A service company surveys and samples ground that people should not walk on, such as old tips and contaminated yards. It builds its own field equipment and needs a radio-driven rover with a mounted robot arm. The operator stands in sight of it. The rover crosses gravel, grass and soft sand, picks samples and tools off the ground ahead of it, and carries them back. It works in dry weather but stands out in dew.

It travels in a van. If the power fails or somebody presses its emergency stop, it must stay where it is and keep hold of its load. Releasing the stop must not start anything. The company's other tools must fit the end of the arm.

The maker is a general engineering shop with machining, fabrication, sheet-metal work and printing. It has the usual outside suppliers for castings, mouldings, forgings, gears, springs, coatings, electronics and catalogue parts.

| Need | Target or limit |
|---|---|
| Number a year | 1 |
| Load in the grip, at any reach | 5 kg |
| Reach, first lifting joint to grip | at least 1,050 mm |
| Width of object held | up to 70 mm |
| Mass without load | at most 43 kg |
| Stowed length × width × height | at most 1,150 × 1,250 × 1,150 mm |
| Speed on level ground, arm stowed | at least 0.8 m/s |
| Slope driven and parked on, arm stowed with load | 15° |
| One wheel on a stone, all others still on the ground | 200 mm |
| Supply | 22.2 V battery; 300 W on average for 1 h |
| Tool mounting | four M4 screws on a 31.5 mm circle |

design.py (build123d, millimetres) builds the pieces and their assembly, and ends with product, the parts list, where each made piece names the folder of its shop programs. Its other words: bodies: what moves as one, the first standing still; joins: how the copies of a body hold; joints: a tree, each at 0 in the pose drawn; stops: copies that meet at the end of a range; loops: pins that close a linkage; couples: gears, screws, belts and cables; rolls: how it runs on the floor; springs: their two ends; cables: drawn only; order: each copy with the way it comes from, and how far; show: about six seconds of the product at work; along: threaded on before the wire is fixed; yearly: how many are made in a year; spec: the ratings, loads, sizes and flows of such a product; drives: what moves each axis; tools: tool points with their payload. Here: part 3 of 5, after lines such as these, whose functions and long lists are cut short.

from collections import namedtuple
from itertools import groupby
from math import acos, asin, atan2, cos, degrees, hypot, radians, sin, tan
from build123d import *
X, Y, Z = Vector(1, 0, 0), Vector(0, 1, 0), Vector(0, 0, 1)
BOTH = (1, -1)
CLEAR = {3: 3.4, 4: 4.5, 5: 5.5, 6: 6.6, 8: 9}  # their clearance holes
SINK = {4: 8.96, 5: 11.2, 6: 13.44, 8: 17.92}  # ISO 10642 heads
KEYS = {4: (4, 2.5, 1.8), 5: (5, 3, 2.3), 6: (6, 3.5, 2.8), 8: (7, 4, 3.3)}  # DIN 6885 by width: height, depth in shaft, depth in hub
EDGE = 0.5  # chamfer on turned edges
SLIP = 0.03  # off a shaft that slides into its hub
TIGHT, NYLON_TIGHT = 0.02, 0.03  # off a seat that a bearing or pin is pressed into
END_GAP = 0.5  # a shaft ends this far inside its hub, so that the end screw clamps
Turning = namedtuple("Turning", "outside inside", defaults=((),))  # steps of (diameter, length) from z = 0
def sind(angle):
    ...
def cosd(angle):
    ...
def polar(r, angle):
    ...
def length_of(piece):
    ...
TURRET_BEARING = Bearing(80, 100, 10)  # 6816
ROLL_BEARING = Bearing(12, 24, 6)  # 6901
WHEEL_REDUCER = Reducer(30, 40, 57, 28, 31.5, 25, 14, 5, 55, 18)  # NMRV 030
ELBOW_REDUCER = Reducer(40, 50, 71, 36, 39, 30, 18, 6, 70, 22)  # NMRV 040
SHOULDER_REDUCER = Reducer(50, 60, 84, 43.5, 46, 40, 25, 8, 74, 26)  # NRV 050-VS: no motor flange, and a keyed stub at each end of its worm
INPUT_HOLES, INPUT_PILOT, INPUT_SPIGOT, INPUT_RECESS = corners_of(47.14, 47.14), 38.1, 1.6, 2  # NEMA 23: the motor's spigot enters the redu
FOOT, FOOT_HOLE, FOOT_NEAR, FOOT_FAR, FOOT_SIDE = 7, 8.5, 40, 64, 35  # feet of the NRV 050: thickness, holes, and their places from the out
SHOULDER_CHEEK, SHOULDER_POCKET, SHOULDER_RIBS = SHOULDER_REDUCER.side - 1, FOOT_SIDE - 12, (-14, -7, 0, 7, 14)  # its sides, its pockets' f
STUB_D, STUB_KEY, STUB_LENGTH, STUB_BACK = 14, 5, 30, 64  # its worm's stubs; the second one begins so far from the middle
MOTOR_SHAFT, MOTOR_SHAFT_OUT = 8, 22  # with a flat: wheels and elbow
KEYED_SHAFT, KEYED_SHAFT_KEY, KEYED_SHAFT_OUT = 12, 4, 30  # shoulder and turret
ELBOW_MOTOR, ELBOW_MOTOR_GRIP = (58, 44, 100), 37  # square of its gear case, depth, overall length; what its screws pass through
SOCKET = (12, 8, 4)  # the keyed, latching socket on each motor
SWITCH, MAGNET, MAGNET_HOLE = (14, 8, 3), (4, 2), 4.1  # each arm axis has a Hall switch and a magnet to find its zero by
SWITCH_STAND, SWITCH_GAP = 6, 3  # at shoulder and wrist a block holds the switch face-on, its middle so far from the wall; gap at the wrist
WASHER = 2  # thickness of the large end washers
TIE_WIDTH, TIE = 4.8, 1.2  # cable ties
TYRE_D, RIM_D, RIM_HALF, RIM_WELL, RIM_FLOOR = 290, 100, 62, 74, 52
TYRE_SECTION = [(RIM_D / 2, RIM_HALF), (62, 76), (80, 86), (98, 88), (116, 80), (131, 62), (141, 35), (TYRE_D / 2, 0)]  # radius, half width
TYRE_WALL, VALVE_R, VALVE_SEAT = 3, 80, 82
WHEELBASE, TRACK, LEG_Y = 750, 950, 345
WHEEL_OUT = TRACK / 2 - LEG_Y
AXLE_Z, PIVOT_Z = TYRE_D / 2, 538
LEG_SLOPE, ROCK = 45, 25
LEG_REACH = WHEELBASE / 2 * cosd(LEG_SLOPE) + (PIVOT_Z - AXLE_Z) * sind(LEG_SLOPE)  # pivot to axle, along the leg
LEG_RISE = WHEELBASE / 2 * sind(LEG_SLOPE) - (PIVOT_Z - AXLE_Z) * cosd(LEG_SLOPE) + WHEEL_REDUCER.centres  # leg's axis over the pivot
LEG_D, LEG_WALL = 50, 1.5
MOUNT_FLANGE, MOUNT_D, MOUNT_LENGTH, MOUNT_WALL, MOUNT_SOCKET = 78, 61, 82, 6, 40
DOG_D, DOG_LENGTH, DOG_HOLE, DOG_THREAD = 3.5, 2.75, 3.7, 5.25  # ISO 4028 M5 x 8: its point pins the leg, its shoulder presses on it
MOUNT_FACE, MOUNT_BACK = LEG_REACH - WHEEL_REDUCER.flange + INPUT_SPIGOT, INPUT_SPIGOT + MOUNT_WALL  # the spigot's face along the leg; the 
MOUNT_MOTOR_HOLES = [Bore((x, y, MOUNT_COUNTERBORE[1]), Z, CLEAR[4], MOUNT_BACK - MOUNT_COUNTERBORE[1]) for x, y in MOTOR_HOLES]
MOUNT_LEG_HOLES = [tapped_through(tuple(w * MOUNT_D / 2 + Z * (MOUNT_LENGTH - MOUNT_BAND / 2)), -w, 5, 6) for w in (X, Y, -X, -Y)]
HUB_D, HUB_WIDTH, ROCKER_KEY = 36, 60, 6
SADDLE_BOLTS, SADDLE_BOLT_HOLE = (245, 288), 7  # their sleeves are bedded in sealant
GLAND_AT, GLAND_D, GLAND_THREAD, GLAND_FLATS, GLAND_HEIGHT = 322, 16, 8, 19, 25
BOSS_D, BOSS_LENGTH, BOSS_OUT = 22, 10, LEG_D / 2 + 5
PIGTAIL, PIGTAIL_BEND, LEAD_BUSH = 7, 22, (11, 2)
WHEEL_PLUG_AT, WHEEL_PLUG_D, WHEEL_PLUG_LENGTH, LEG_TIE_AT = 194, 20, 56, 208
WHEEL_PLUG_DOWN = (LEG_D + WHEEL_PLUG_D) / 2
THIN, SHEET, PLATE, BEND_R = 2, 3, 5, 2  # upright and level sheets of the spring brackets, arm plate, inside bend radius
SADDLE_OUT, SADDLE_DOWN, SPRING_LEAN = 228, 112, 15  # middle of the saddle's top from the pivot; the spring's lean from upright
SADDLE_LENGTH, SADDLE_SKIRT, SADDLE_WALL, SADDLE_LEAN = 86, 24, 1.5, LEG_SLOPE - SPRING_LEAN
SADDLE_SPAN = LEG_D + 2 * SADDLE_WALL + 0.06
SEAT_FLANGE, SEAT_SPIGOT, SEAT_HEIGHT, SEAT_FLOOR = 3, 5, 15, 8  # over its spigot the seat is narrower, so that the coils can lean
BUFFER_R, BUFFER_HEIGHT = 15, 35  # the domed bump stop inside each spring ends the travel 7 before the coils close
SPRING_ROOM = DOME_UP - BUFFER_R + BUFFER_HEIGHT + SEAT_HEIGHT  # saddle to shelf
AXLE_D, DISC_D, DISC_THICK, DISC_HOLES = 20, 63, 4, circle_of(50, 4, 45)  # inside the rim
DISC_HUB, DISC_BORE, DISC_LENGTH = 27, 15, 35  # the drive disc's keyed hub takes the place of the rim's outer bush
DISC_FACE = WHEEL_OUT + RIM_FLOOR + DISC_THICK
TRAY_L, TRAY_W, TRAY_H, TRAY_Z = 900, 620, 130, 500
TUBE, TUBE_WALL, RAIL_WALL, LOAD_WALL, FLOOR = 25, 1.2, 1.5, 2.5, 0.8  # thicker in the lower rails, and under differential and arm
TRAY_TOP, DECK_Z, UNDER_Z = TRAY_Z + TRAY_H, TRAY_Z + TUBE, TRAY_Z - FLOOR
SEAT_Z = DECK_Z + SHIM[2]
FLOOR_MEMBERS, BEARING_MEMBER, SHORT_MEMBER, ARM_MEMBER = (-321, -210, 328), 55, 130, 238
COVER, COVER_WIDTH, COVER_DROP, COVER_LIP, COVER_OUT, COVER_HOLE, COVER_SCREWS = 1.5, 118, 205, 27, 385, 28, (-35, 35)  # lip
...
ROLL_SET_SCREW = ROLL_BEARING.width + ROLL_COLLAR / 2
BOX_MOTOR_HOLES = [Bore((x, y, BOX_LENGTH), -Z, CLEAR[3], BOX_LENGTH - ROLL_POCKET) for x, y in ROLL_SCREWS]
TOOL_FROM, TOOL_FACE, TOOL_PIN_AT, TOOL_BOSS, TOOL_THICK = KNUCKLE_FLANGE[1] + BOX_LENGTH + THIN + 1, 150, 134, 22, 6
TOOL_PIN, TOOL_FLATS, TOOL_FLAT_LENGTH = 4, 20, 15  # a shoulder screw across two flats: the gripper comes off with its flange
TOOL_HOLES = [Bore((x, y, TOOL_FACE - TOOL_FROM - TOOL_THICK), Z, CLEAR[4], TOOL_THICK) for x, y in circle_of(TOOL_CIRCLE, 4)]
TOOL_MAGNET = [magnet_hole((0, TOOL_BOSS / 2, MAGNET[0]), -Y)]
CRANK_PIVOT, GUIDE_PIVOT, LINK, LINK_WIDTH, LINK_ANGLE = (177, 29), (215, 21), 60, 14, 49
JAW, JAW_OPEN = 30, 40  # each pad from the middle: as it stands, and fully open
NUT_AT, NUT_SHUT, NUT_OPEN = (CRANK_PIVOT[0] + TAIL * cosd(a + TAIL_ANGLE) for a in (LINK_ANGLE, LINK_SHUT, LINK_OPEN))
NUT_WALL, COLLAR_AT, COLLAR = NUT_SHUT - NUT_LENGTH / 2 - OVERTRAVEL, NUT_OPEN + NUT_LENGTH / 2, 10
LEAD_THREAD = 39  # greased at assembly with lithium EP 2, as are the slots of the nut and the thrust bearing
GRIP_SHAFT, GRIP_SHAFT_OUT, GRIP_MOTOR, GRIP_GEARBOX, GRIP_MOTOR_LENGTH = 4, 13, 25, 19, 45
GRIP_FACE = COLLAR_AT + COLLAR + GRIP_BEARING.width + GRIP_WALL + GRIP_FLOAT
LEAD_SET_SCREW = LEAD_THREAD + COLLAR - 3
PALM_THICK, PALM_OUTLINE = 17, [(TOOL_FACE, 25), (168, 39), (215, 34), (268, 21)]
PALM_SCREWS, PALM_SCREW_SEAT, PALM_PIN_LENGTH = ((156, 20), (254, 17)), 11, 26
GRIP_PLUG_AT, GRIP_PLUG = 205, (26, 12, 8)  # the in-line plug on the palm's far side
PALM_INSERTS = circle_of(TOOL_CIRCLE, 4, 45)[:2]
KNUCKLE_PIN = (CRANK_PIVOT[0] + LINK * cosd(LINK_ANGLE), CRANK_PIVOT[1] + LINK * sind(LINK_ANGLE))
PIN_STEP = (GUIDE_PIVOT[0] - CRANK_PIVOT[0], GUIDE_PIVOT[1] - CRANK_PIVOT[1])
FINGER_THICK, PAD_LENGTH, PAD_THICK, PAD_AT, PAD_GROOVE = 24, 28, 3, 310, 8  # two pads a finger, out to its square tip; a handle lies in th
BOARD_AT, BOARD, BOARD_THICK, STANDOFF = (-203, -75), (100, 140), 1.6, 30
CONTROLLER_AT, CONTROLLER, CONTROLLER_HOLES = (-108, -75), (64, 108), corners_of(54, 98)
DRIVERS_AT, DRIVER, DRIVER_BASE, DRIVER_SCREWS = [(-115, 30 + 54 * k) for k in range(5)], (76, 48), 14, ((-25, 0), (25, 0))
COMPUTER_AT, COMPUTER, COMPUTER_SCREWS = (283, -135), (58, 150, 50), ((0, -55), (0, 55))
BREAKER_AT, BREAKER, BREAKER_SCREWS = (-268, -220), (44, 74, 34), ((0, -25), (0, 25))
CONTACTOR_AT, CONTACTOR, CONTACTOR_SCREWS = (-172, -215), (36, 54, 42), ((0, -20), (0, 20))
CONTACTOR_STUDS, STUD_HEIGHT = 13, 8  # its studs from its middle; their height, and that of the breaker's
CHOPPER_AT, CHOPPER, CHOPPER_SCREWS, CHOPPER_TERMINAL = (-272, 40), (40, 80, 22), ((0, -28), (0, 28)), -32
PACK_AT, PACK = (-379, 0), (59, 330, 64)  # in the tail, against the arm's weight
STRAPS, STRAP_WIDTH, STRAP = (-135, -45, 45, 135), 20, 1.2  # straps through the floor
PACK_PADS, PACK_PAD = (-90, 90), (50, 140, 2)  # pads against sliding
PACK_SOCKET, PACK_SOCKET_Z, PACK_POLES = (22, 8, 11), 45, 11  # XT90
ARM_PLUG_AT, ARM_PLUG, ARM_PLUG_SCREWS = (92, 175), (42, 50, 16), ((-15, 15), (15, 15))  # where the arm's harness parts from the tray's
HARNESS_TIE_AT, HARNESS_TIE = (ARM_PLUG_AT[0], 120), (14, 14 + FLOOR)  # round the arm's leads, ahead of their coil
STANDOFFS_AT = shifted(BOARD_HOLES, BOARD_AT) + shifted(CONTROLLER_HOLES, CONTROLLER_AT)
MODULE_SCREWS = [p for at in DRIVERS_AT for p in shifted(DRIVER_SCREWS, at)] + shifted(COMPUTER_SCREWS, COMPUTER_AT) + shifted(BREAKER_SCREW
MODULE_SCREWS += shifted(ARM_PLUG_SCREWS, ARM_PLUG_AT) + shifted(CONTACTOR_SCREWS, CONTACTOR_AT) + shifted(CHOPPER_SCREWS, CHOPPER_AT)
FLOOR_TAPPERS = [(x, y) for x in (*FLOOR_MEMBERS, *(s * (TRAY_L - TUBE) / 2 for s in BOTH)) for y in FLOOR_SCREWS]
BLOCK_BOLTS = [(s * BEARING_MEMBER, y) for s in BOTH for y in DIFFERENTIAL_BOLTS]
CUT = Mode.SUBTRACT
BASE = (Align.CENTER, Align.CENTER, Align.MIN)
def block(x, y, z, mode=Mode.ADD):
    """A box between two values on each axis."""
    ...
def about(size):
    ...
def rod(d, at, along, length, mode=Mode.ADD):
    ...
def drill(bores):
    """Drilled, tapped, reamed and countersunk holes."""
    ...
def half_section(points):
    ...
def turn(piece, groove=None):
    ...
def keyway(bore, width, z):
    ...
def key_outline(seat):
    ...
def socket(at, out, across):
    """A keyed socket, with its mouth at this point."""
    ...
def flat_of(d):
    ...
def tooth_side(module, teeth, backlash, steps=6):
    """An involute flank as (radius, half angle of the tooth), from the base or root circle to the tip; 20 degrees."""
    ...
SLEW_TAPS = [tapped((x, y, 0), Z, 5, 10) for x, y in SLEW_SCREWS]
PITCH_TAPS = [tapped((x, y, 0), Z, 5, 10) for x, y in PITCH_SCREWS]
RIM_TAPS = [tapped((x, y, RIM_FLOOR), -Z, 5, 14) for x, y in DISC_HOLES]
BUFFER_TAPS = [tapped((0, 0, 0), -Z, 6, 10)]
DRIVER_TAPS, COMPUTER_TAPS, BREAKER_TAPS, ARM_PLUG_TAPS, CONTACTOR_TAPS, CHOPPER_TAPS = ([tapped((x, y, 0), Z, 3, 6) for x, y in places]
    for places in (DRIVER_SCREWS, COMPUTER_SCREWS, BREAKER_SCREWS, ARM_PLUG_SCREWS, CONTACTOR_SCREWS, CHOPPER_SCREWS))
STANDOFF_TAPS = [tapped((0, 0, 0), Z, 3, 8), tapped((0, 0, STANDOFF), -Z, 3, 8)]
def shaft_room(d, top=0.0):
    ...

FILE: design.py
def make_planetary_motor(d, length, pilot, shaft_d, taps, side_socket=0, lead=False):
    """Face on z = 0: gear head, motor can and encoder behind it. Its lead or socket is at the rear, or the socket so far behind the face toward +x."""
    with BuildPart() as motor:
        rod(pilot - 0.1, (0, 0, 0), Z, 1.8)
        rod(d, (0, 0, 0), -Z, 0.4 * length)
        rod(d - 1, (0, 0, 0), -Z, length - 14)
        rod(d - 12, (0, 0, 0), -Z, length)
        if lead:
            rod(LEAD_BUSH[0], (0, 0, -length), -Z, LEAD_BUSH[1])
        elif side_socket:
            socket((d / 2 - 4, 0, -side_socket), X, Y)
        else:
            socket((0, 0, -length - SOCKET[2]), -Z, Y)
        shaft_room(shaft_d)
        drill(taps)
    return motor.part


def make_elbow_motor():
    square, depth, length = ELBOW_MOTOR
    with BuildPart() as motor:
        with BuildSketch():
            RectangleRounded(square, square, 4)
        extrude(amount=-depth)
        with BuildSketch(Plane.YZ):
            with Locations((0, -depth / 2 - 1)):
                RectangleRounded(square - 10, depth - 4, 8)
        extrude(amount=square / 2 - length)
        socket((square / 2 - length - SOCKET[2], 0, -depth / 2), -X, Y)
        rod(INPUT_PILOT - SLIP, (0, 0, 0), Z, INPUT_SPIGOT)
        chamfer(motor.edges().sort_by(Axis.Z)[-1], 0.3)
        shaft_room(MOTOR_SHAFT)
        for x, y in INPUT_HOLES:
            rod(CLEAR[5], (x, y, 0), -Z, depth, CUT)
            rod(9.5, (x, y, -depth), Z, depth - ELBOW_MOTOR_GRIP, CUT)
    return motor.part


def make_turret_motor():
    height = SLEW_MOTOR_D / 2 + 1
    with BuildPart() as motor:
        block(*SLEW_CASE)
        fillet(motor.edges().filter_by(Axis.Z), 6)
        rod(SLEW_MOTOR_D, (0, SLEW_CASE[1][0], height), -Y, SLEW_MOTOR_END + SLEW_CASE[1][0] - 14)
        rod(30, (0, SLEW_CASE[1][0] + 10, height), -Y, SLEW_MOTOR_END + SLEW_CASE[1][0] + 10)
        socket((0, -SLEW_MOTOR_END - SOCKET[2], height), -Y, X)
        shaft_room(KEYED_SHAFT, SLEW_CASE[2][1])
        drill(SLEW_TAPS)
    return motor.part


def make_pitch_motor():
    d, end, height, depth = PITCH_MOTOR
    with BuildPart() as motor:
        block(*PITCH_CASE)
        fillet(motor.edges().filter_by(Axis.Z), 6)
        rod(d, (PITCH_CASE[0][0], -height, depth), -X, end + PITCH_CASE[0][0])
        socket((-end - SOCKET[2], -height, depth), -X, Y)
        rod(PITCH_HUB + 0.1, (0, 0, 0), Z, PITCH_CASE[2][1], CUT)
        rod(42, (0, 0, 8), Z, 11, CUT)
        drill(PITCH_TAPS)
    return motor.part


def make_pitch_motor_hub():
    z = (FORE_IN - PITCH_HUB_OUT, FORE_IN - BOX / 2)
    with BuildPart() as hub:
        rod(PITCH_HUB, (0, 0, z[0]), Z, z[1] - z[0])
        rod(40, (0, 0, 8.1), Z, 10.8)
        rod(WRIST_D, (0, 0, z[0]), Z, z[1] - z[0], CUT)
        keyway(WRIST_D, WRIST_KEY_WIDTH, z)
    return hub.part


def make_grip_motor():
    with BuildPart() as motor:
        block(about(GRIP_MOTOR), about(GRIP_MOTOR), (-GRIP_GEARBOX, 0))
        rod(GRIP_MOTOR - 1, (0, 0, 0), -Z, GRIP_MOTOR_LENGTH)
        block(about(10), about(12), (-GRIP_MOTOR_LENGTH, -GRIP_MOTOR_LENGTH - 5))  # tags
        shaft_room(GRIP_SHAFT)
    return motor.part

def make_mitre_gear(bore, back, pinned=False):
    """Apex at the origin, hub toward +z, a tooth on +x."""
    pitch = MITRE_MODULE * MITRE_TEETH / 2
    cone = pitch / sind(45)
    toe = 1 - MITRE_FACE / cone
    side = [polar(*p) for p in tooth_side(MITRE_MODULE, MITRE_TEETH / cosd(45), MITRE_THINNING, 4)]
    side.insert(0, (side[0][0] - 2, side[0][1]))
    root = (pitch - 1.25 * MITRE_MODULE * cosd(45), pitch + 1.25 * MITRE_MODULE * cosd(45))
    with BuildPart() as tooth:
        for size in (1, toe):
            with BuildSketch(Plane((0, 0, 2 * pitch * size), x_dir=(1, 0, -1), z_dir=(1, 0, 1))):
                with BuildLine():
                    for s in BOTH:
                        Spline([(u * size, s * v * size) for u, v in side])
                    for u, v in (side[0], side[-1]):
                        Line((u * size, v * size), (u * size, -v * size))
                make_face()
        loft(ruled=True)
    with BuildPart() as gear:
        neck = [(MITRE_HUB / 2, back - 5), (13, back - 5), (13, back)] if pinned else [(MITRE_HUB / 2 - 3, back)]
        rim = [(root[0] * toe, MITRE_FRONT), root, (root[0] - 3, root[1] + 3), (neck[0][0], root[1] + 3)]
        revolve(half_section([(bore / 2, MITRE_FRONT + EDGE), (bore / 2 + EDGE, MITRE_FRONT), *rim, *neck, (bore / 2, back)]), Axis.Z)
        with PolarLocations(0, MITRE_TEETH):
            add(tooth.part)
        if pinned:
            rod(GEAR_PIN - TIGHT, (-MITRE_HUB, 0, GEAR_PIN_AT), X, 2 * MITRE_HUB, CUT)
    return gear.part


def make_tyre():
    outer = TYRE_SECTION + [(r, -z) for r, z in TYRE_SECTION[-2::-1]]
    inner = [(RIM_D / 2 + (r - RIM_D / 2) * (1 - TYRE_WALL / (TYRE_D - RIM_D) * 2), z * (1 - TYRE_WALL / RIM_HALF)) for r, z in outer]
    with BuildPart() as tyre:
        with BuildSketch(Plane.XZ):
            with BuildLine():
                Spline(outer)
                Spline(inner)
                Line(outer[0], inner[0])
                Line(outer[-1], inner[-1])
            make_face()
        revolve(axis=Axis.Z)
        rod(30, (VALVE_R, 0, VALVE_SEAT - 10), Z, 9)
        rod(24, (VALVE_R, 0, VALVE_SEAT - 4), Z, 20, CUT)
    return tyre.part


def make_valve():
    with BuildPart() as valve:
        Cylinder(11, 2, align=BASE)
        Cylinder(4.5, 11, align=BASE)
    return valve.part


def make_rim():
    half = [(AXLE_D / 2, RIM_FLOOR), (RIM_WELL / 2 - 2, RIM_FLOOR), (RIM_WELL / 2, RIM_HALF), (RIM_WELL / 2 + 2, RIM_HALF + 2), (RIM_D / 2 - 4, RIM_HALF + 2),
            (RIM_D / 2, RIM_HALF),
            (RIM_D / 2, RIM_HALF - 12), (RIM_WELL / 2, RIM_FLOOR - 20), (DISC_HUB / 2 + 5, RIM_FLOOR - 24)]
    with BuildPart() as rim:
        revolve(half_section(half + [(r, -z) for r, z in half[::-1]]), Axis.Z)
        rod(DISC_HUB, (0, 0, RIM_FLOOR), -Z, DISC_LENGTH - DISC_THICK + 1, CUT)  # seat of the outer bush
        drill(RIM_TAPS)
    return rim.part


def make_buffer():
    with BuildPart() as buffer:
        rod(2 * BUFFER_R, (0, 0, 0), -Z, BUFFER_HEIGHT - BUFFER_R)
        with Locations((0, 0, BUFFER_R - BUFFER_HEIGHT)):
            Sphere(BUFFER_R, arc_size2=0, align=None)
        drill(BUFFER_TAPS)
    return buffer.part


def make_gland():
    """It seats on z = 0, with its seal closed on the lead."""
    with BuildPart() as gland:
        rod(GLAND_FLATS + 2, (0, 0, GLAND_HEIGHT), -Z, GLAND_HEIGHT - 5.5)  # cap nut
        fillet(gland.edges().sort_by(Axis.Z)[-1], 5)
        with BuildSketch():
            RegularPolygon(GLAND_FLATS / 2, 6, major_radius=False)
        extrude(amount=3.5)
        rod(GLAND_D, (0, 0, -GLAND_THREAD), Z, 2 * GLAND_THREAD)
        rod(PIGTAIL, (0, 0, 0), Z, GLAND_HEIGHT, CUT)
        rod(10, (0, 0, -GLAND_THREAD), Z, GLAND_HEIGHT, CUT)
    return gland.part


def make_wheel_plug():
    """Socket and plug, mated, along z; the slimmer half is the motor's, and comes off while the other stays tied."""
    with BuildPart() as plug_pair:
        turn(Turning([(WHEEL_PLUG_D, WHEEL_PLUG_LENGTH / 2), (WHEEL_PLUG_D - 5, 1), (WHEEL_PLUG_D - 2, 14), (WHEEL_PLUG_D - 6, WHEEL_PLUG_LENGTH / 2 - 15)]))
    return plug_pair.part


def make_plate_grommet():
    r, lip, wall = LEAD_WAY_D / 2, 1.2, length_of(MOTOR_PLATE)
    with BuildPart() as grommet:
        revolve(half_section([(r - lip, -lip), (r + lip, -lip), (r + lip, 0), (r, 0), (r, wall), (r + lip, wall), (r + lip, wall + lip), (r - lip, wall + lip)]),
                Axis.Z)
    return grommet.part


def make_hatch_edging():
    r, lip = MOTOR_HATCH / 2, 1
    with BuildPart() as edging:
        revolve(half_section([(r - lip, -lip), (r + 3, -lip), (r + 3, 0), (r, 0), (r, FLOOR), (r + 3, FLOOR), (r + 3, FLOOR + lip), (r - lip, FLOOR + lip)]),
                Axis.Z)
    return edging.part


def make_slot_edging():
    """As it lies on the rear of the disc's hole, between the reducer's feet."""
    r, down = SPINDLE_SPIGOT[0] / 2 + 0.1, SPINDLE_SPIGOT[1] + 0.5 - TURRET_THICK
    with BuildPart() as edging:
        revolve(half_section([(r - 1, down), (r, down), (r, 0), (r + 3, 0), (r + 3, 1), (r - 1, 1)]), Axis.Z)
        block((-2 * r, 0), about(40), about(2 * TURRET_THICK), Mode.INTERSECT)
    return edging.part


def make_lead_clip():
    """Its tab lies on z = 0, round the screw; its loop is toward -y."""
    middle = (-8, -CLIP_REACH, CLIP_D / 2 + CLIP_BAND)
    with BuildPart() as clip:
        block(about(16), (-CLIP_REACH, 7), (0, 2 * CLIP_BAND))
        rod(CLIP_D + 2 * CLIP_BAND, middle, X, 16)
        rod(CLIP_D, middle, X, 16, CUT)
        rod(FOOT_HOLE, (0, 0, 0), Z, 2 * CLIP_BAND, CUT)
    return clip.part


def make_cable_tie(width, height):
    """As it lies round a bundle along z; without its head"""
    with BuildPart() as tie:
        with BuildSketch():
            RectangleRounded(width + 2 * TIE, height + 2 * TIE, TIE)
            Rectangle(width, height, mode=CUT)
        extrude(amount=TIE_WIDTH / 2, both=True)
    return tie.part


def make_round_tie(d, leads, apart):
    """Round a tube or motor along z, and over a bundle of this radius whose middle is so far toward +x; without its head"""
    lean = degrees(acos((d / 2 - leads) / apart))
    with BuildPart() as tie:
        with BuildSketch():
            for grown, mode in ((TIE, Mode.ADD), (0, CUT)):
                with BuildSketch(mode=mode):
                    (a, b), (u, v) = polar(d / 2 + grown, lean), polar(leads + grown, lean)
                    with BuildLine():
                        ThreePointArc((a, b), (-d / 2 - grown, 0), (a, -b))
                        ThreePointArc((apart + u, -v), (apart + leads + grown, 0), (apart + u, v))
                        for s in BOTH:
                            Line((a, s * b), (apart + u, s * v))
                    make_face()
        extrude(amount=TIE_WIDTH / 2, both=True)
    return tie.part


def make_hinge_leaf():
    with BuildPart() as leaf:
        block(about(HINGE_LENGTH), about(HINGE_WIDTH), (0, HINGE_LEAF))
        rod(6, (-HINGE_LENGTH / 2, -HINGE_WIDTH / 2, 3), X, HINGE_LENGTH)
        for x in HINGE_SCREWS:
            rod(3.2, (x, 0, 0), Z, HINGE_LEAF, CUT)
    return leaf.part


def make_battery():
    with BuildPart() as pack:
        Box(*PACK, align=BASE)
        fillet(pack.edges().filter_by(Axis.X), 10)
        with Locations((0, (PACK[1] + PACK_SOCKET[1]) / 2, PACK_SOCKET_Z)):
            Box(*PACK_SOCKET)
    return pack.part


def make_battery_pad():
    with BuildPart() as pad:
        Box(*PACK_PAD, align=BASE)
    return pad.part


def make_lid_pad():
    with BuildPart() as pad:
        Box(*LID_PAD, align=BASE)
    return pad.part


def make_strap():
    with BuildPart() as strap:
        with BuildSketch(Plane.XZ):
            for out, mode in ((STRAP, Mode.ADD), (0, CUT)):
                with Locations((0, -FLOOR - out)):
                    Rectangle(PACK[0] + 2 * out, PACK[2] + PACK_PAD[2] + FLOOR + 2 * out, align=(Align.CENTER, Align.MIN), mode=mode)
        extrude(amount=STRAP_WIDTH / 2, both=True)
    return strap.part


def make_driver_sink():
    with BuildPart() as sink:
        Box(*DRIVER, DRIVER_BASE, align=BASE)
        with Locations(*((0, s * y, 4) for y in (7, 13, 19) for s in BOTH)):
            Box(DRIVER[0], 4, DRIVER_BASE, align=BASE, mode=CUT)
        drill(DRIVER_TAPS)
    return sink.part


def make_driver_board():
    with BuildPart() as board:
        Box(*DRIVER, BOARD_THICK, align=BASE)
        with Locations((-31, -10, 0), (31, -11, 0), (31, 11, 0)):  # supply and motor terminals
            Box(10, 18, 13, align=BASE)
        with Locations((-31, 13, 0), (14, 0, 0)):  # signal and encoder plugs
            Box(7, 16, 8, align=BASE)
        with Locations((-14, -12, 0), (-14, 12, 0)):
            Cylinder(6.5, 20, align=BASE)
        with GridLocations(1, 11, 1, 4):
            Box(9, 8, 5, align=BASE)
    return board.part


def make_controller():
    with BuildPart() as board:
        with BuildSketch():
            RectangleRounded(*CONTROLLER, 3)
            with Locations(*CONTROLLER_HOLES):
                Circle(1.6, mode=CUT)
        extrude(amount=BOARD_THICK)
        with GridLocations(CONTROLLER[0] - 8, 1, 2, 1):  # pin headers
            Box(3, 80, 10, align=BASE)
        with Locations((0, CONTROLLER[1] / 2 - 5, 0)):
            Box(42, 5, 10, align=BASE)
        with Locations((-10, 8 - CONTROLLER[1] / 2, 0), (12, 8 - CONTROLLER[1] / 2, 0)):  # USB and supply sockets
            Box(12, 16, 12, align=BASE)
        Box(16, 16, 3, align=BASE)
    return board.part


def make_computer():
    with BuildPart() as computer:
        Box(*COMPUTER, align=BASE)
        fillet(computer.edges().filter_by(Axis.Y).group_by(Axis.Z)[-1], 14)
        with Locations(*((0, y, COMPUTER[2] - 1) for y in range(-18, 19, 6))):
            Box(24, 2, 1, align=BASE, mode=CUT)
        for x in about(24):  # supply and USB
            socket((x, -COMPUTER[1] / 2 - SOCKET[2], COMPUTER[2] / 2), -Y, X)
        drill(COMPUTER_TAPS)
    return computer.part


def make_breaker():
    with BuildPart() as breaker:
        Box(*BREAKER, align=BASE)
        fillet(breaker.edges().filter_by(Axis.Z), 6)
        with Locations(*((0, s * 26, BREAKER[2]) for s in BOTH)):
            Cylinder(5, STUD_HEIGHT, align=BASE)
        with Locations((0, 0, BREAKER[2])):
            Box(24, 20, 4, align=BASE)
        drill(BREAKER_TAPS)
    return breaker.part


def make_contactor():
    with BuildPart() as contactor:
        Box(*CONTACTOR, align=BASE)
        fillet(contactor.edges().filter_by(Axis.Z), 8)
        with Locations(*((0, s * CONTACTOR_STUDS, CONTACTOR[2]) for s in BOTH)):
            Cylinder(5, STUD_HEIGHT, align=BASE)
        with Locations((0, 0, CONTACTOR[2])):  # wall between the studs
            Box(CONTACTOR[0] - 6, 2, 2 * STUD_HEIGHT, align=BASE)
        socket((CONTACTOR[0] / 2 + SOCKET[2], 0, CONTACTOR[2] / 2), X, Y)  # coil and auxiliary contact
        drill(CONTACTOR_TAPS)
    return contactor.part


def make_brake_chopper():
    with BuildPart() as chopper:
        Box(*CHOPPER, align=BASE)
        for x in range(-15, 16, 6):  # between its fins
            block((x - 1.5, x + 1.5), (CHOPPER_TERMINAL + 10, CHOPPER[1]), (CHOPPER[2] - 6, CHOPPER[2]), CUT)
        socket((0, CHOPPER_TERMINAL, CHOPPER[2] + SOCKET[2]), Z, X)
        drill(CHOPPER_TAPS)
    return chopper.part


def make_arm_plug():
    """Plug and socket, mated; the half at -y is the arm's."""
    with BuildPart() as plug_pair:
        Box(*ARM_PLUG, align=BASE)
        block(about(ARM_PLUG[0]), (0, 1), (ARM_PLUG[2] - 1, ARM_PLUG[2]), CUT)
        block(about(10), about(20), (ARM_PLUG[2] - 1, ARM_PLUG[2] + 3))  # latch
        drill(ARM_PLUG_TAPS)
    return plug_pair.part


def make_grip_plug():
    with BuildPart() as plug_pair:
        Box(*GRIP_PLUG, align=BASE)
        block((0, 0.6), about(GRIP_PLUG[1]), (GRIP_PLUG[2] - 1, GRIP_PLUG[2]), CUT)
    return plug_pair.part


def make_home_switch():
    with BuildPart() as switch:
        Box(*SWITCH, align=BASE)
    return switch.part


def make_stop_switch():
    with BuildPart() as switch:
        with BuildSketch():
            RectangleRounded(STOP_BODY, STOP_BODY, 3)
        extrude(amount=-45)
        with BuildSketch():
            RectangleRounded(STOP_BODY + 6, STOP_BODY + 26, 6)
            with Locations(*((0, y) for y in STOP_SCREWS)):
                Circle(CLEAR[3] / 2, mode=CUT)
        extrude(amount=SHEET)
        Cylinder(11, 14, align=BASE)
    return switch.part


def make_stop_button():
    with BuildPart() as button:
        Cylinder(20, 12, align=BASE)
        fillet(button.edges().sort_by(Axis.Z)[-1], 7)
    return button.part


def make_reset_button():
    with BuildPart() as button:
        rod(RESET_D + 5, (0, 0, 0), Z, 3)
        chamfer(button.edges().sort_by(Axis.Z)[-1], 1)
        rod(RESET_D, (0, 0, 0), -Z, RESET_THREAD)
        rod(RESET_D - 2, (0, 0, -RESET_DEPTH), Z, RESET_DEPTH + 4)
    return button.part


def make_reset_nut():
    with BuildPart() as nut:
        with BuildSketch():
            RegularPolygon(RESET_D / 2 + 1, 6, major_radius=False)
            Circle(RESET_D / 2, mode=CUT)
        extrude(amount=3)
    return nut.part


# ================================================================ standard parts

HEADS = {"ISO4762": {3: (5.5, 3), 4: (7, 4), 5: (8.5, 5), 6: (10, 6)}, "ISO7380": {3: (5.7, 1.65), 4: (7.6, 2.2), 5: (9.5, 2.75), 6: (10.5, 3.3), 8: (14, 4.4)},
         "TAPPING": {2.9: (5.5, 2.4)}}
HEX_KEYS = {2.9: 2, 3: 2, 4: 2.5, 5: 3, 6: 4, 8: 5}
NUTS, HEXAGON_HEAD = {3: (5.5, 2.4, 4), 6: (10, 5.2, 7), 8: (13, 6.8, 9.2)}, 5.3  # ISO 10511: across flats, metal, overall; ISO 4017 M8


def make_screw(standard, d, length):
    r = d / 2
    point = [(0.4, -length), (r, 0.8 * d - length)] if standard == "TAPPING" else [(0.8 * r, -length), (r, 0.1 * d - length)]
    if standard in HEADS:
        head, top = HEADS[standard][d]
        shape = [(0.5, 0.9), (0.45, 1)] if standard == "ISO4762" else [(0.5, 0.15), (0.45, 0.45), (0.36, 0.78), (0.26, 1)]
        crown = [(a * head, b * top) for a, b in shape]
        outline = [(r, 0), (head / 2, 0), *crown]
    else:
        top, outline = 0, [(r, r - SINK[d] / 2), (SINK[d] / 2, 0)] if standard == "ISO10642" else [(r, 0)]
    with BuildPart() as screw:
        revolve(half_section([(0, -length), *point, *outline, (0, top)]), Axis.Z)
        with BuildSketch(Plane.XY.offset(top)):
            RegularPolygon(HEX_KEYS[d] / 2 * (0.8 if standard == "ISO4026" else 1), 6, major_radius=False)
        extrude(amount=-0.35 * d, mode=CUT)
    return screw.part


def make_dog_screw():
    with BuildPart() as screw:
        rod(5, (0, 0, 0), -Z, DOG_THREAD)
        rod(DOG_D, (0, 0, -DOG_THREAD), -Z, DOG_LENGTH)
        with BuildSketch():
            RegularPolygon(1.25, 6, major_radius=False)
        extrude(amount=-3, mode=CUT)
    return screw.part


def make_lock_nut(d):
    flats, body, height = NUTS[d]
    with BuildPart() as nut:
        with BuildSketch():
            RegularPolygon(flats / 2, 6, major_radius=False)
        extrude(amount=body)
        Cylinder(0.45 * flats, height, align=BASE)
        Cylinder(d / 2, height, align=BASE, mode=CUT)
    return nut.part


def make_hexagon_bolt(d, length):
    with BuildPart() as bolt:
        rod(d, (0, 0, 0), -Z, length)
        chamfer(bolt.edges().sort_by(Axis.Z)[0], 0.6)
        with BuildSketch():
            RegularPolygon(NUTS[d][0] / 2, 6, major_radius=False)
        extrude(amount=HEXAGON_HEAD)
    return bolt.part


def make_shoulder_screw():
    with BuildPart() as screw:
        rod(7, (0, 0, 0), Z, 3)
        rod(TOOL_PIN - 0.02, (0, 0, 0), -Z, TOOL_FLATS - 0.1)
        rod(3, (0, 0, 0), -Z, TOOL_FLATS + 7)
        with BuildSketch(Plane.XY.offset(3)):
            RegularPolygon(1, 6, major_radius=False)
        extrude(amount=-1.5, mode=CUT)
    return screw.part


def make_ring(bore, outside, z):
    """A washer, a sleeve, an insert or a thrust bearing's ring."""
    with BuildPart() as ring:
        rod(outside, (0, 0, z[0]), Z, z[1] - z[0])
        rod(bore, (0, 0, z[0]), Z, z[1] - z[0], CUT)
    return ring.part


def make_race(bearing, inner):
    parting = bearing.bore + 0.32 * (bearing.outside - bearing.bore)
    bore, outside = (bearing.bore, parting) if inner else (parting + 0.4, bearing.outside)
    with BuildPart() as race:
        Cylinder(outside / 2, bearing.width, align=BASE)
        Cylinder(bore / 2, bearing.width, align=BASE, mode=CUT)
        seat = bore if inner else outside
        chamfer([e for e in race.edges().filter_by(GeomType.CIRCLE) if abs(2 * e.radius - seat) < 0.01], 0.3)
    return race.part


def make_pin(d, length):
    with BuildPart() as pin:
        Cylinder(d / 2, length, align=BASE)
        chamfer(pin.edges().filter_by(GeomType.CIRCLE), d / 10)
    return pin.part


def make_key(seat):
    with BuildPart() as key:
        extrude(key_outline(seat), KEYS[seat.width][0])
    return key.part


def make_shoulder_key():
    floor = SHOULDER_KEY.shaft / 2 - KEYS[SHOULDER_KEY.width][1]
    with BuildPart() as key:
        block((floor, floor + KEYS[SHOULDER_KEY.width][0]), about(SHOULDER_KEY.width), [SHOULDER_KEY.middle + z for z in about(SHOULDER_KEY_LENGTH)])
    return key.part


def make_standoff():
    with BuildPart() as standoff:
        with BuildSketch():
            RegularPolygon(2.75, 6, major_radius=False)
        extrude(amount=STANDOFF)
        drill(STANDOFF_TAPS)
    return standoff.part


# ================================================================ where each copy stands


def frame(origin, z, x=None):
    return Location(Plane(origin, x_dir=x, z_dir=z))


def up(z):
    return Pos(0, 0, z)


def heads(places, bores):
    """A screw in the mouth of each hole."""
    return [p * frame(b.at, -b.along) for p in places for b in bores]


def spread(places, points, z, way=Z):
    return [p * frame((x, y, z), way) for p in places for x, y in points]


def along(places, *heights):
    return [p * up(z) for p in places for z in heights]


def across(link):
    """Right and left of a link, each with z pointing out and x along the link."""
    return [link * frame((0, 0, 0), s * Y, X) for s in (-1, 1)]


def worm_input(case, r):
    return case * frame((-r.flange, 0, r.centres), X, Z)


HERE, OVER = [Location()], Rot(180, 0, 0)
SIDES, ENDS = [Rot(0, 0, 0), Rot(0, 0, 180)], [Rot(0, 0, 90), Rot(0, 0, -90)]  # right and left; front and rear
CORNERS = [(1, -1), (-1, -1), (-1, 1), (1, 1)]
SIDE_NAMES, WHEEL_NAMES = ["right", "left"], ["right front", "right rear", "left rear", "left front"]
LOWER_Z, UPPER_Z, MIDDLE_Z = TRAY_Z + TUBE / 2, TRAY_TOP - TUBE / 2, TRAY_Z + TRAY_H / 2
RAIL_Y, RAIL_X = (TRAY_W - TUBE) / 2, (TRAY_L - TUBE) / 2
HINGES = [ENDS[1] * Pos(s * HINGE_Y, -RAIL_X, TRAY_TOP) for s in BOTH]
PANEL = frame((-TRAY_L / 2, PANEL_Y, MIDDLE_Z), -X, Y)

SHAFTS = [side * frame((0, 0, PIVOT_Z), -Y, Z) for side in SIDES]
IDLERS = [side * frame((0, 0, PIVOT_Z), X, Y) * Rot(0, 0, 180 / MITRE_TEETH) for side in SIDES]
GEAR_BLOCKS = [side * frame((0, BLOCK_SHOULDER - INNER_SEAT, PIVOT_Z), -Y, X) for side in SIDES]
HOOD = up(PIVOT_Z + GEAR_BLOCK_FOOT[1])
ROCKERS = [side * Pos(0, -LEG_Y, PIVOT_Z) * end for side in SIDES for end in SIDES]
LEGS = [rocker * Rot(0, LEG_SLOPE, 0) * up(LEG_RISE) for rocker in ROCKERS]
SADDLES = [rocker * Pos(SADDLE_OUT, 0, -SADDLE_DOWN) * Rot(0, SPRING_LEAN, 0) for rocker in ROCKERS]
SHELVES = along(SADDLES, SPRING_ROOM)
OUTWARD = (-1, 1, -1, 1)  # along each leg's own y
MOUNTS = [leg * frame((MOUNT_FACE, 0, 0), -X, Z) for leg in LEGS]
WHEEL_CASES = [leg * Pos(LEG_REACH, 0, -WHEEL_REDUCER.centres) for leg in LEGS]
WHEEL_WORMS = [worm_input(case, WHEEL_REDUCER) for case in WHEEL_CASES]
WHEEL_MOTORS = along(WHEEL_WORMS, -MOUNT_WALL)
WHEELS = [side * frame((s * WHEELBASE / 2, -LEG_Y, AXLE_Z), -Y, Z) for side in SIDES for s in BOTH]
GLANDS = [leg * frame((GLAND_AT, 0, -BOSS_OUT), -Z, X) for leg in LEGS]

ARM_BASE = Pos(TURRET_X, 0, 0)
PINION_AT = ARM_BASE * Pos(PINION_X, 0, 0) * Rot(0, 0, -TURRET_YAW * GEAR_TEETH / PINION_TEETH)
TURRET = ARM_BASE * Rot(0, 0, TURRET_YAW)
SHOULDER = TURRET * Pos(SHOULDER_X, 0, SHOULDER_Z)
SHOULDER_CASE = SHOULDER * frame((0, 0, 0), X, Z)
DISC, SHOULDER_WORM, SHOULDER_DRIVE = TURRET * up(DISC_Z), TURRET * Pos(WORM_X, 0, SHOULDER_Z), TURRET * Pos(WORM_X, 0, MOTOR_PLATE_Z)
COUPLING_HUBS = {KEYED_SHAFT: TURRET * Pos(WORM_X, 0, COUPLING_Z[0] - COUPLING_HUB) * Rot(0, 0, 90),
                 STUB_D: TURRET * Pos(WORM_X, 0, COUPLING_Z[1] + COUPLING_HUB) * OVER}
CLIP = SHOULDER * frame((-SHOULDER_REDUCER.reach, FOOT_SIDE, FOOT_NEAR), -X, Z)
UPPER = SHOULDER * Rot(0, -SHOULDER_ANGLE, 0)
ELBOW = UPPER * Pos(UPPER_ARM, 0, 0)
ELBOW_CASE = ELBOW * Rot(0, 90, 0)
ELBOW_WORM = worm_input(ELBOW_CASE, ELBOW_REDUCER)
FORE = ELBOW * Rot(0, ELBOW_ANGLE, 0)
FORE_END = FORE * Pos(FOREARM, 0, 0)
WRIST = FORE_END * Rot(0, PITCH_ANGLE, 0)
WRIST_AXIS = across(WRIST)[1]
ROLL = WRIST * frame((0, 0, 0), X, Y)
HALVES = across(WRIST * Rot(ROLL_ANGLE, 0, 0))
LEAD = HALVES[0] * frame((COLLAR_AT - LEAD_THREAD, 0, 0), X, Z)
GRIP_DRIVE = HALVES[0] * frame((GRIP_FACE, 0, 0), -X, Z)
UPPER_PLATES, FORE_PLATES = along(across(UPPER), UPPER_IN), along(across(FORE), FORE_IN)
ELBOW_HUBS = along(across(FORE), ELBOW_REDUCER.hub_side)
FINGERS = [half * Pos(*KNUCKLE_PIN, 0) for half in HALVES]
CRANKS, GUIDES = ([half * Pos(*pivot, -PLATE / 2) * Rot(0, 0, LINK_ANGLE) for half in HALVES] for pivot in (CRANK_PIVOT, GUIDE_PIVOT))
WRIST_AXLE_AT, TOOL_AT = WRIST_AXIS * up(END_GAP - PITCH_HUB_OUT), ROLL * up(TOOL_FROM)
HOME_SWITCHES = [ARM_BASE * Pos(*TURRET_SWITCH, GUARD_Z[1] - SWITCH[2]),  # turret, shoulder, elbow, pitch and roll
                 SHOULDER * frame((SHOULDER_SWITCH[0], SWITCH[2] - SHOULDER_CHEEK, SHOULDER_SWITCH[1]), -Y, X),
                 ELBOW * frame((-ELBOW_SWITCH, UPPER_IN, 0), -Y, Z),
                 FORE_END * frame((-WRIST_COLLAR / 2 - SWITCH_GAP - SWITCH[2], FORE_IN - SWITCH_STAND, 0), X, -Z),
                 ROLL * Pos(0, (TOOL_BOSS + SWITCH[1]) / 2 + 1.5, TOOL_FROM - 1)]
MAGNET_HOLES = zip((DISC, UPPER_PLATES[0], FORE_PLATES[1], WRIST_AXLE_AT, TOOL_AT), DISC_MAGNET + UPPER_MAGNET + FORE_MAGNET + WRIST_MAGNET + TOOL_MAGNET)

AT = {
    "Lower rail": [side * Pos(0, -RAIL_Y, LOWER_Z) for side in SIDES],
    "Upper rail": [side * Pos(0, -RAIL_Y, UPPER_Z) for side in SIDES],
    "End rail": [end * Pos(0, -RAIL_X, LOWER_Z) for end in ENDS],
    "Hinge rail": [end * Pos(0, -RAIL_X, UPPER_Z) for end in ENDS],
    "Post": [frame((s * RAIL_X, y, MIDDLE_Z), -s * Y, Z) for s in BOTH for y in (-RAIL_Y, 0, RAIL_Y)],
    "Floor member": [Pos(x, 0, LOWER_Z) * ENDS[0] for x in FLOOR_MEMBERS],
    "Bearing member": [Pos(s * BEARING_MEMBER, 0, LOWER_Z) * ENDS[0] for s in BOTH],
    "Arm member": [Pos(ARM_MEMBER, 0, LOWER_Z) * ENDS[0]],
    "Short member": [Pos(SHORT_MEMBER, s * SHORT_MEMBER_Y, LOWER_Z) * Rot(0, 0, 90 * s) for s in (-1, 1)],
    "Shelf fin": [frame((a * FIN_X + (a - b) * THIN / 2, b * TRAY_W / 2, FIN_Z), b * X, b * Y) for a, b in CORNERS],
    "Spring shelf": [p * frame((SHELF_HOLE[0], -s * SHELF_HOLE[1], (1 + s) * SHEET / 2), -s * Z, -X) for p, s in zip(SHELVES, OUTWARD)],
    "Shelf gusset": [frame((a * FIN_X, b * TRAY_W / 2 + (a + b) * THIN / 2, SHELF_Z), -a * Y, -a * X) for a, b in CORNERS],
    "Switch panel": [PANEL],
    "Member sleeve": spread(HERE, BLOCK_BOLTS + ARM_BOLTS, TRAY_Z),
    "Floor": [up(UNDER_Z)],
    "Hatch edging": [Pos(TURRET_X, 0, UNDER_Z)],
    "Floor screw": spread(HERE, FLOOR_TAPPERS, UNDER_Z, -Z),
    "Pivot cover": [side * Pos(0, COVER_SPAN / 2 - COVER_OUT, COVER_TOP) * OVER for side in SIDES],
    "Cover screw": [side * frame((x, COVER_SPAN - COVER_OUT, UPPER_Z), Y) for side in SIDES for x in COVER_SCREWS],
    "Hinge leaf": HINGES,
    "Hinge screw": spread(HINGES, [(x, 0) for x in HINGE_SCREWS], HINGE_LEAF),
    "Upper seat": [p * OVER for p in SHELVES],
    "Rubber buffer": along(SHELVES, -SEAT_HEIGHT),
    "Buffer screw": along(SHELVES, SHEET),
    "Rocker spring": along(SADDLES, SEAT_FLANGE),

    "Cross shaft": [frame((-BLOCK_LENGTH / 2, 0, PIVOT_Z), X)],
    "Idler gear": IDLERS,
    "Thrust washer": along(IDLERS, BEARING_MEMBER - TUBE / 2 - THRUST_WASHER),
    "Cross block": [side * Pos(BEARING_MEMBER, 0, PIVOT_Z - CROSS_AXIS) * ENDS[0] for side in SIDES],
    "Cross set screw": [Pos(s * BEARING_MEMBER, 0, PIVOT_Z + (CROSS_D - SLIP) / 2 + 8) for s in BOTH],
    "Rocker shaft": along(SHAFTS, MITRE_FRONT),
    "Side gear": SHAFTS,
    "Gear pin": [p * frame((-MITRE_HUB / 2, 0, GEAR_PIN_AT), X) for p in SHAFTS],
    "Rocker bearing": along(SHAFTS, INNER_SEAT, OUTER_SEAT),
    "Gear block": GEAR_BLOCKS,
    "Frame dowel": spread(GEAR_BLOCKS, [(s * BEARING_MEMBER, FRAME_DOWEL_Z) for s in BOTH], -FRAME_DOWEL_IN),
    "Frame screw": spread(GEAR_BLOCKS, [(s * BEARING_MEMBER, FRAME_SCREW_Z) for s in BOTH], BLOCK_THICK),
    "Gear hood": [HOOD],
    "Hood screw": spread([HOOD], [(s * BEARING_MEMBER, s * HOOD_SCREW) for s in BOTH], SHEET),
    "Bearing block": [side * frame((0, -OUTER_SEAT - BLOCK_THICK, PIVOT_Z), Y, -X) for side in SIDES],
    "Block shim": [frame((x, y, DECK_Z), Z, X * x) for x, y in BLOCK_BOLTS],
    "Block screw": spread(HERE, BLOCK_BOLTS, UNDER_Z, -Z),
    "Rocker spacer": along(SHAFTS, SPACER_FROM),
    "Rocker hub": along(SHAFTS, HUB_FROM),
    "Rocker washer": along(SHAFTS, HUB_FROM + HUB_WIDTH),
    "Rocker screw, thread lock": along(SHAFTS, HUB_FROM + HUB_WIDTH + WASHER),
    "Leg": LEGS,
    "Gland boss": along(GLANDS, -BOSS_LENGTH),
    "Gland": GLANDS,
    "Wheel plug": [leg * frame((WHEEL_PLUG_AT, 0, -WHEEL_PLUG_DOWN), X, -Z) for leg in LEGS],
    "Leg tie": [leg * frame((LEG_TIE_AT, 0, 0), X, -Z) for leg in LEGS],
    "Leg sleeve": [leg * frame((x, -LEG_D / 2, 0), Y) for leg in LEGS for x in SADDLE_BOLTS],
    "Saddle top": along(SADDLES, -SHEET),
    "Saddle cheek": [p * frame((0, y, 0), Y, X) for p in SADDLES for y in (-SADDLE_SPAN / 2, SADDLE_SPAN / 2 - SADDLE_WALL)],
    "Lower seat": SADDLES,
    "Seat screw": along(SADDLES, SEAT_FLOOR),

    "Seat nut": [p * up(-SHEET) * OVER for p in SADDLES],
    "Saddle bolt": [leg * frame((x, s * SADDLE_SPAN / 2, 0), s * Y) for leg, s in zip(LEGS, OUTWARD) for x in SADDLE_BOLTS],
    "Saddle nut": [leg * frame((x, -s * SADDLE_SPAN / 2, 0), -s * Y) for leg, s in zip(LEGS, OUTWARD) for x in SADDLE_BOLTS],
    "Motor mount": MOUNTS,
    "Wheel motor": WHEEL_MOTORS,
    "Wheel motor screw": heads(MOUNTS, MOUNT_MOTOR_HOLES),
    "Leg screw, thread lock": along(heads(MOUNTS, MOUNT_LEG_HOLES), DOG_THREAD - (MOUNT_D - LEG_D) / 2),
    "Wheel reducer": WHEEL_CASES,
    "Wheel worm": WHEEL_WORMS,
    "Wheel worm wheel": WHEELS,
    "Flange screw": spread(MOUNTS, INPUT_HOLES, MOUNT_BACK),
    "Axle": along(WHEELS, END_GAP - WHEEL_REDUCER.hub_side),
    "Axle washer": [p * OVER * up(WHEEL_REDUCER.hub_side) for p in WHEELS],
    "Axle screw, thread lock": [p * OVER * up(WHEEL_REDUCER.hub_side + WASHER) for p in WHEELS],
    "Tyre": along(WHEELS, WHEEL_OUT),
    "Valve": [p * Pos(VALVE_R, 0, WHEEL_OUT + VALVE_SEAT - 4) for p in WHEELS],
    "Drive disc": along(WHEELS, DISC_FACE - DISC_LENGTH),
    "Rim screw": spread(WHEELS, DISC_HOLES, DISC_FACE),
    "Wheel washer": along(WHEELS, DISC_FACE),
    "Wheel screw, thread lock": along(WHEELS, DISC_FACE + WASHER),

    "Mounting plate": [ARM_BASE * up(SEAT_Z)],
    "Mounting shim": [frame((x, y, DECK_Z), Z, Y * y) for x, y in ARM_BOLTS],
    "Mounting screw": spread(HERE, ARM_BOLTS, UNDER_Z, -Z),
    "Turret housing": [ARM_BASE * up(BASE_TOP)],
    "Housing screw": heads([ARM_BASE * up(SEAT_Z)], BASE_HOUSING_HOLES),
    "Turret bearing": along([ARM_BASE], BASE_TOP, BASE_TOP + RACES - TURRET_BEARING.width),
    "Race spacer": [ARM_BASE * up(BASE_TOP + TURRET_BEARING.width)],
    "Spindle": [TURRET * up(SPINDLE_Z)],
    "Inner spacer": [TURRET * up(BASE_TOP + TURRET_BEARING.width)],
    "Stop pin": [ARM_BASE * Pos(-STOP_PIN_R, 0, BASE_TOP + length_of(TURRET_HOUSING) + STOP_PIN_OUT - STOP_PIN[1]),
                 DISC * Pos(STOP_PIN_R, 0, -STOP_PIN[1])],
    "Motor plate": [TURRET * up(MOTOR_PLATE_Z)],
    "Plate grommet": [TURRET * Pos(LEAD_WAY, 0, MOTOR_PLATE_Z)],
    "Clamp screw": heads([TURRET * up(MOTOR_PLATE_Z)], PLATE_CLAMP_HOLES),
    "Lead pot": [ARM_BASE * up(UNDER_Z)],
    "Pot screw": spread([ARM_BASE], POT_SCREWS, UNDER_Z - POT_LUG[1], -Z),
    "Turret motor": [ARM_BASE * Pos(PINION_X, 0, BASE_TOP)],
    "Turret motor shaft": [PINION_AT * up(BASE_TOP + SLEW_CASE[2][1])],
    "Turret motor screw": heads([ARM_BASE * up(SEAT_Z)], BASE_SINKS),
    "Pinion": [PINION_AT * up(PINION_Z)],
    "Pinion set screw": heads([PINION_AT * up(PINION_Z)], PINION_HOLES),
    "Pinion guard": [ARM_BASE * Pos(PINION_X, 0, BASE_TOP)],
    "Guard screw": spread([ARM_BASE * Pos(PINION_X, 0, BASE_TOP)], GUARD_SCREWS, GUARD_FOOT),
    "Turret disc": [DISC],
    "Slot edging": [TURRET * up(TURRET_TOP)],
    "Disc screw": heads([DISC], DISC_SINKS),
    "Notch pane": [TURRET * up(TURRET_TOP)],
    "Pane screw": spread([TURRET], PANE_SCREWS, TURRET_TOP + THIN),
    "Shoulder motor": [SHOULDER_DRIVE],
    "Shoulder motor shaft": [SHOULDER_DRIVE * Rot(0, 0, 90)],
    "Shoulder motor screw": heads([TURRET * up(MOTOR_PLATE_Z)], PLATE_MOTOR_HOLES),
    "Motor tie": [TURRET * frame((WORM_X, 0, MOTOR_TIE_Z), Z, -X)],
    "Motor coupling hub": [COUPLING_HUBS[KEYED_SHAFT]],
    "Coupling disc": [TURRET * Pos(WORM_X, 0, (sum(COUPLING_Z) - COUPLING_DISC) / 2)],
    "Worm coupling hub": [COUPLING_HUBS[STUB_D]],
    "Coupling set screw": [hub * frame((-d / 2 - 8, 0, COUPLING_HUB / 2), -X) for d, hub in COUPLING_HUBS.items()],
    "Shoulder reducer": [SHOULDER_CASE],
    "Shoulder worm": [SHOULDER_WORM],
    "Shoulder worm wheel": across(UPPER)[:1],
    "Foot bolt": spread([TURRET], FRONT_FEET, TURRET_TOP + FOOT),
    "Foot screw": heads([DISC], DISC_FOOT_SINKS),
    "Foot nut": spread([TURRET], REAR_FEET, TURRET_TOP + FOOT),
    "Lead clip": [CLIP],
    "Clip screw": [CLIP * up(2 * CLIP_BAND)],
    "Clip nut": [CLIP * up(-FOOT) * OVER],
    "Switch block": HOME_SWITCHES[1::2],
    "Home switch": HOME_SWITCHES,
    "Home magnet": [place * frame(hole.at, hole.along) for place, hole in MAGNET_HOLES],

    "Shoulder shaft": [across(UPPER)[0] * up(-length_of(SHOULDER_SHAFT) / 2)],
    "Upper arm plate": UPPER_PLATES,
    "Shoulder hub screw": heads(UPPER_PLATES, SHOULDER_HUB_HOLES),
    "Shoulder washer": along(UPPER_PLATES, length_of(SHOULDER_HUB)),
    "Shoulder screw, thread lock": along(UPPER_PLATES, length_of(SHOULDER_HUB) + WASHER),
    "Upper arm spacer": spread(across(UPPER)[:1], UPPER_SPACERS, -UPPER_IN),
    "Upper spacer screw": heads(UPPER_PLATES, UPPER_SPACER_SINKS),
    "Elbow ring": along(across(ELBOW), ELBOW_REDUCER.side),
    "Elbow reducer": [ELBOW_CASE],
    "Elbow worm": [ELBOW_WORM],
    "Elbow worm wheel": across(FORE)[:1],
    "Elbow reducer screw": heads(UPPER_PLATES, UPPER_REDUCER_SINKS),
    "Elbow motor screw": spread([ELBOW_WORM], INPUT_HOLES, -ELBOW_MOTOR_GRIP, -Z),
    "Elbow shaft": [across(FORE)[0] * up(-length_of(ELBOW_SHAFT) / 2)],
    "Elbow hub": ELBOW_HUBS,
    "Elbow hub screw": heads(ELBOW_HUBS, ELBOW_HUB_HOLES),
    "Elbow washer": along(ELBOW_HUBS, length_of(ELBOW_HUB)),
    "Elbow screw, thread lock": along(ELBOW_HUBS, length_of(ELBOW_HUB) + WASHER),
    "Right forearm plate": FORE_PLATES[:1],
    "Left forearm plate": FORE_PLATES[1:],
    "Forearm spacer": spread(across(FORE)[:1], FORE_SPACERS, -FORE_IN),
    "Forearm spacer screw": heads(FORE_PLATES[:1], NEAR_SPACER_SINKS) + heads(FORE_PLATES[1:], FAR_SPACER_SINKS),

    "Upper arm tie": [UPPER * frame((UPPER_TIE_AT[0], UPPER_IN + PLATE - TIE_SPAN / 2, UPPER_TIE_AT[1]), X, Y)],
    "Forearm tie": [FORE * frame((FORE_TIE_AT[0], FORE_IN + PLATE - TIE_SPAN / 2, FORE_TIE_AT[1]), X, Y)],
    "Pitch motor": [across(FORE_END)[1] * up(-FORE_IN)],
    "Pitch motor hub": [WRIST_AXIS * up(-FORE_IN)],
    "Pitch motor screw": heads(FORE_PLATES[:1], PITCH_SINKS),
    "Wrist axle": [WRIST_AXLE_AT],
    "Wrist bearing": [WRIST_AXIS * up(FORE_IN)],
    "Wrist washer": [p * up(z) for p, z in zip(across(WRIST), (PITCH_HUB_OUT, FORE_IN + PLATE))],
    "Wrist screw": [p * up(z + WASHER) for p, z in zip(across(WRIST), (PITCH_HUB_OUT, FORE_IN + PLATE))],
    "Wrist knuckle": [WRIST_AXIS],
    "Knuckle screw": spread([ROLL], BOX_SCREWS, KNUCKLE_FLANGE[0], -Z),
    "Roll housing": [ROLL * up(KNUCKLE_FLANGE[1])],
    "Roll motor": [ROLL * up(KNUCKLE_FLANGE[1] + ROLL_POCKET)],
    "Roll cap": [ROLL * up(KNUCKLE_FLANGE[1] + BOX_LENGTH)],
    "Roll motor screw": heads([ROLL * up(KNUCKLE_FLANGE[1] + THIN)], BOX_MOTOR_HOLES),
    "Roll shaft": [ROLL * up(ROLL_FROM)],
    "Roll bearing": along([ROLL], ROLL_FROM, ROLL_FROM + ROLL_BEARING.width + ROLL_COLLAR),
    "Roll set screw": [ROLL * frame((flat_of(ROLL_SHAFT_D) + 6, 0, ROLL_FROM + ROLL_SET_SCREW), X)],
    "Wrist tie": [ROLL * Pos(0, WRIST_TIE / 2, KNUCKLE_FLANGE[1] + BOX_TIE_AT)],
    "Tool flange": [TOOL_AT],
    "Tool pin": [ROLL * frame((TOOL_FLATS / 2, 0, TOOL_PIN_AT), X)],
    "Tool nut": [ROLL * frame((-TOOL_FLATS / 2, 0, TOOL_PIN_AT), -X)],
    "Tool screw": heads([TOOL_AT], TOOL_HOLES),

    "Gripper half": HALVES,
    "Palm insert": [half * frame((TOOL_FACE, y, z), -X) for half in HALVES for y, z in PALM_INSERTS],
    "Palm screw": spread(HALVES, PALM_SCREWS, PALM_SCREW_SEAT),
    "Palm pin": spread(HALVES, (CRANK_PIVOT, GUIDE_PIVOT), -PALM_PIN_LENGTH / 2),
    "Grip plug": [HALVES[1] * Pos(GRIP_PLUG_AT, 0, PALM_THICK)],
    "Grip motor": [GRIP_DRIVE],
    "Grip screw": [LEAD],
    "Grip set screw": [LEAD * frame((flat_of(GRIP_SHAFT) + 4, 0, LEAD_SET_SCREW), X)],
    "Grip bearing": [LEAD * up(LEAD_THREAD + COLLAR)],
    "Grip nut": [HALVES[0] * Pos(NUT_AT, 0, 0)],
    "Crank": CRANKS,
    "Crank bush": spread(CRANKS, ((0, 0), (LINK, 0)), 0),
    "Guide link": GUIDES,
    "Guide bush": spread(GUIDES, ((0, 0), (LINK, 0)), 0),
    "Finger": FINGERS,
    "Finger pin": spread(FINGERS, ((0, 0), PIN_STEP), -FINGER_THICK / 2),
    "Finger pad": [half * frame((PAD_AT + s * (PAD_GROOVE + PAD_LENGTH) / 2, JAW + PAD_THICK, 0), -Y, X) for half in HALVES for s in BOTH],

    "Standoff": spread(HERE, STANDOFFS_AT, TRAY_Z),
    "Standoff screw": spread(HERE, STANDOFFS_AT, UNDER_Z, -Z),
    "Board screw": spread(HERE, STANDOFFS_AT, TRAY_Z + STANDOFF + BOARD_THICK),
    "Power board": [Pos(*BOARD_AT, TRAY_Z + STANDOFF)],
    "Controller": [Pos(*CONTROLLER_AT, TRAY_Z + STANDOFF)],
    "Driver heat sink": [Pos(*p, TRAY_Z) for p in DRIVERS_AT],
    "Motor driver": [Pos(*p, TRAY_Z + DRIVER_BASE) for p in DRIVERS_AT],
    "Computer": [Pos(*COMPUTER_AT, TRAY_Z)],
    "Breaker": [Pos(*BREAKER_AT, TRAY_Z)],
    "Contactor": [Pos(*CONTACTOR_AT, TRAY_Z)],
    "Brake chopper": [Pos(*CHOPPER_AT, TRAY_Z)],
    "Arm plug": [Pos(*ARM_PLUG_AT, TRAY_Z)],
    "Harness tie": [frame((*HARNESS_TIE_AT, UNDER_Z + HARNESS_TIE[1] / 2), Y, X)],
    "Module screw": spread(HERE, MODULE_SCREWS, UNDER_Z, -Z),
    "Stop switch": [PANEL * up(SHEET)],
    "Stop button": [PANEL * up(SHEET + 14)],
    "Stop switch screw": spread([PANEL], [(0, y) for y in STOP_SCREWS], 2 * SHEET),
    "Reset button": [PANEL * Pos(RESET_AT, 0, SHEET)],
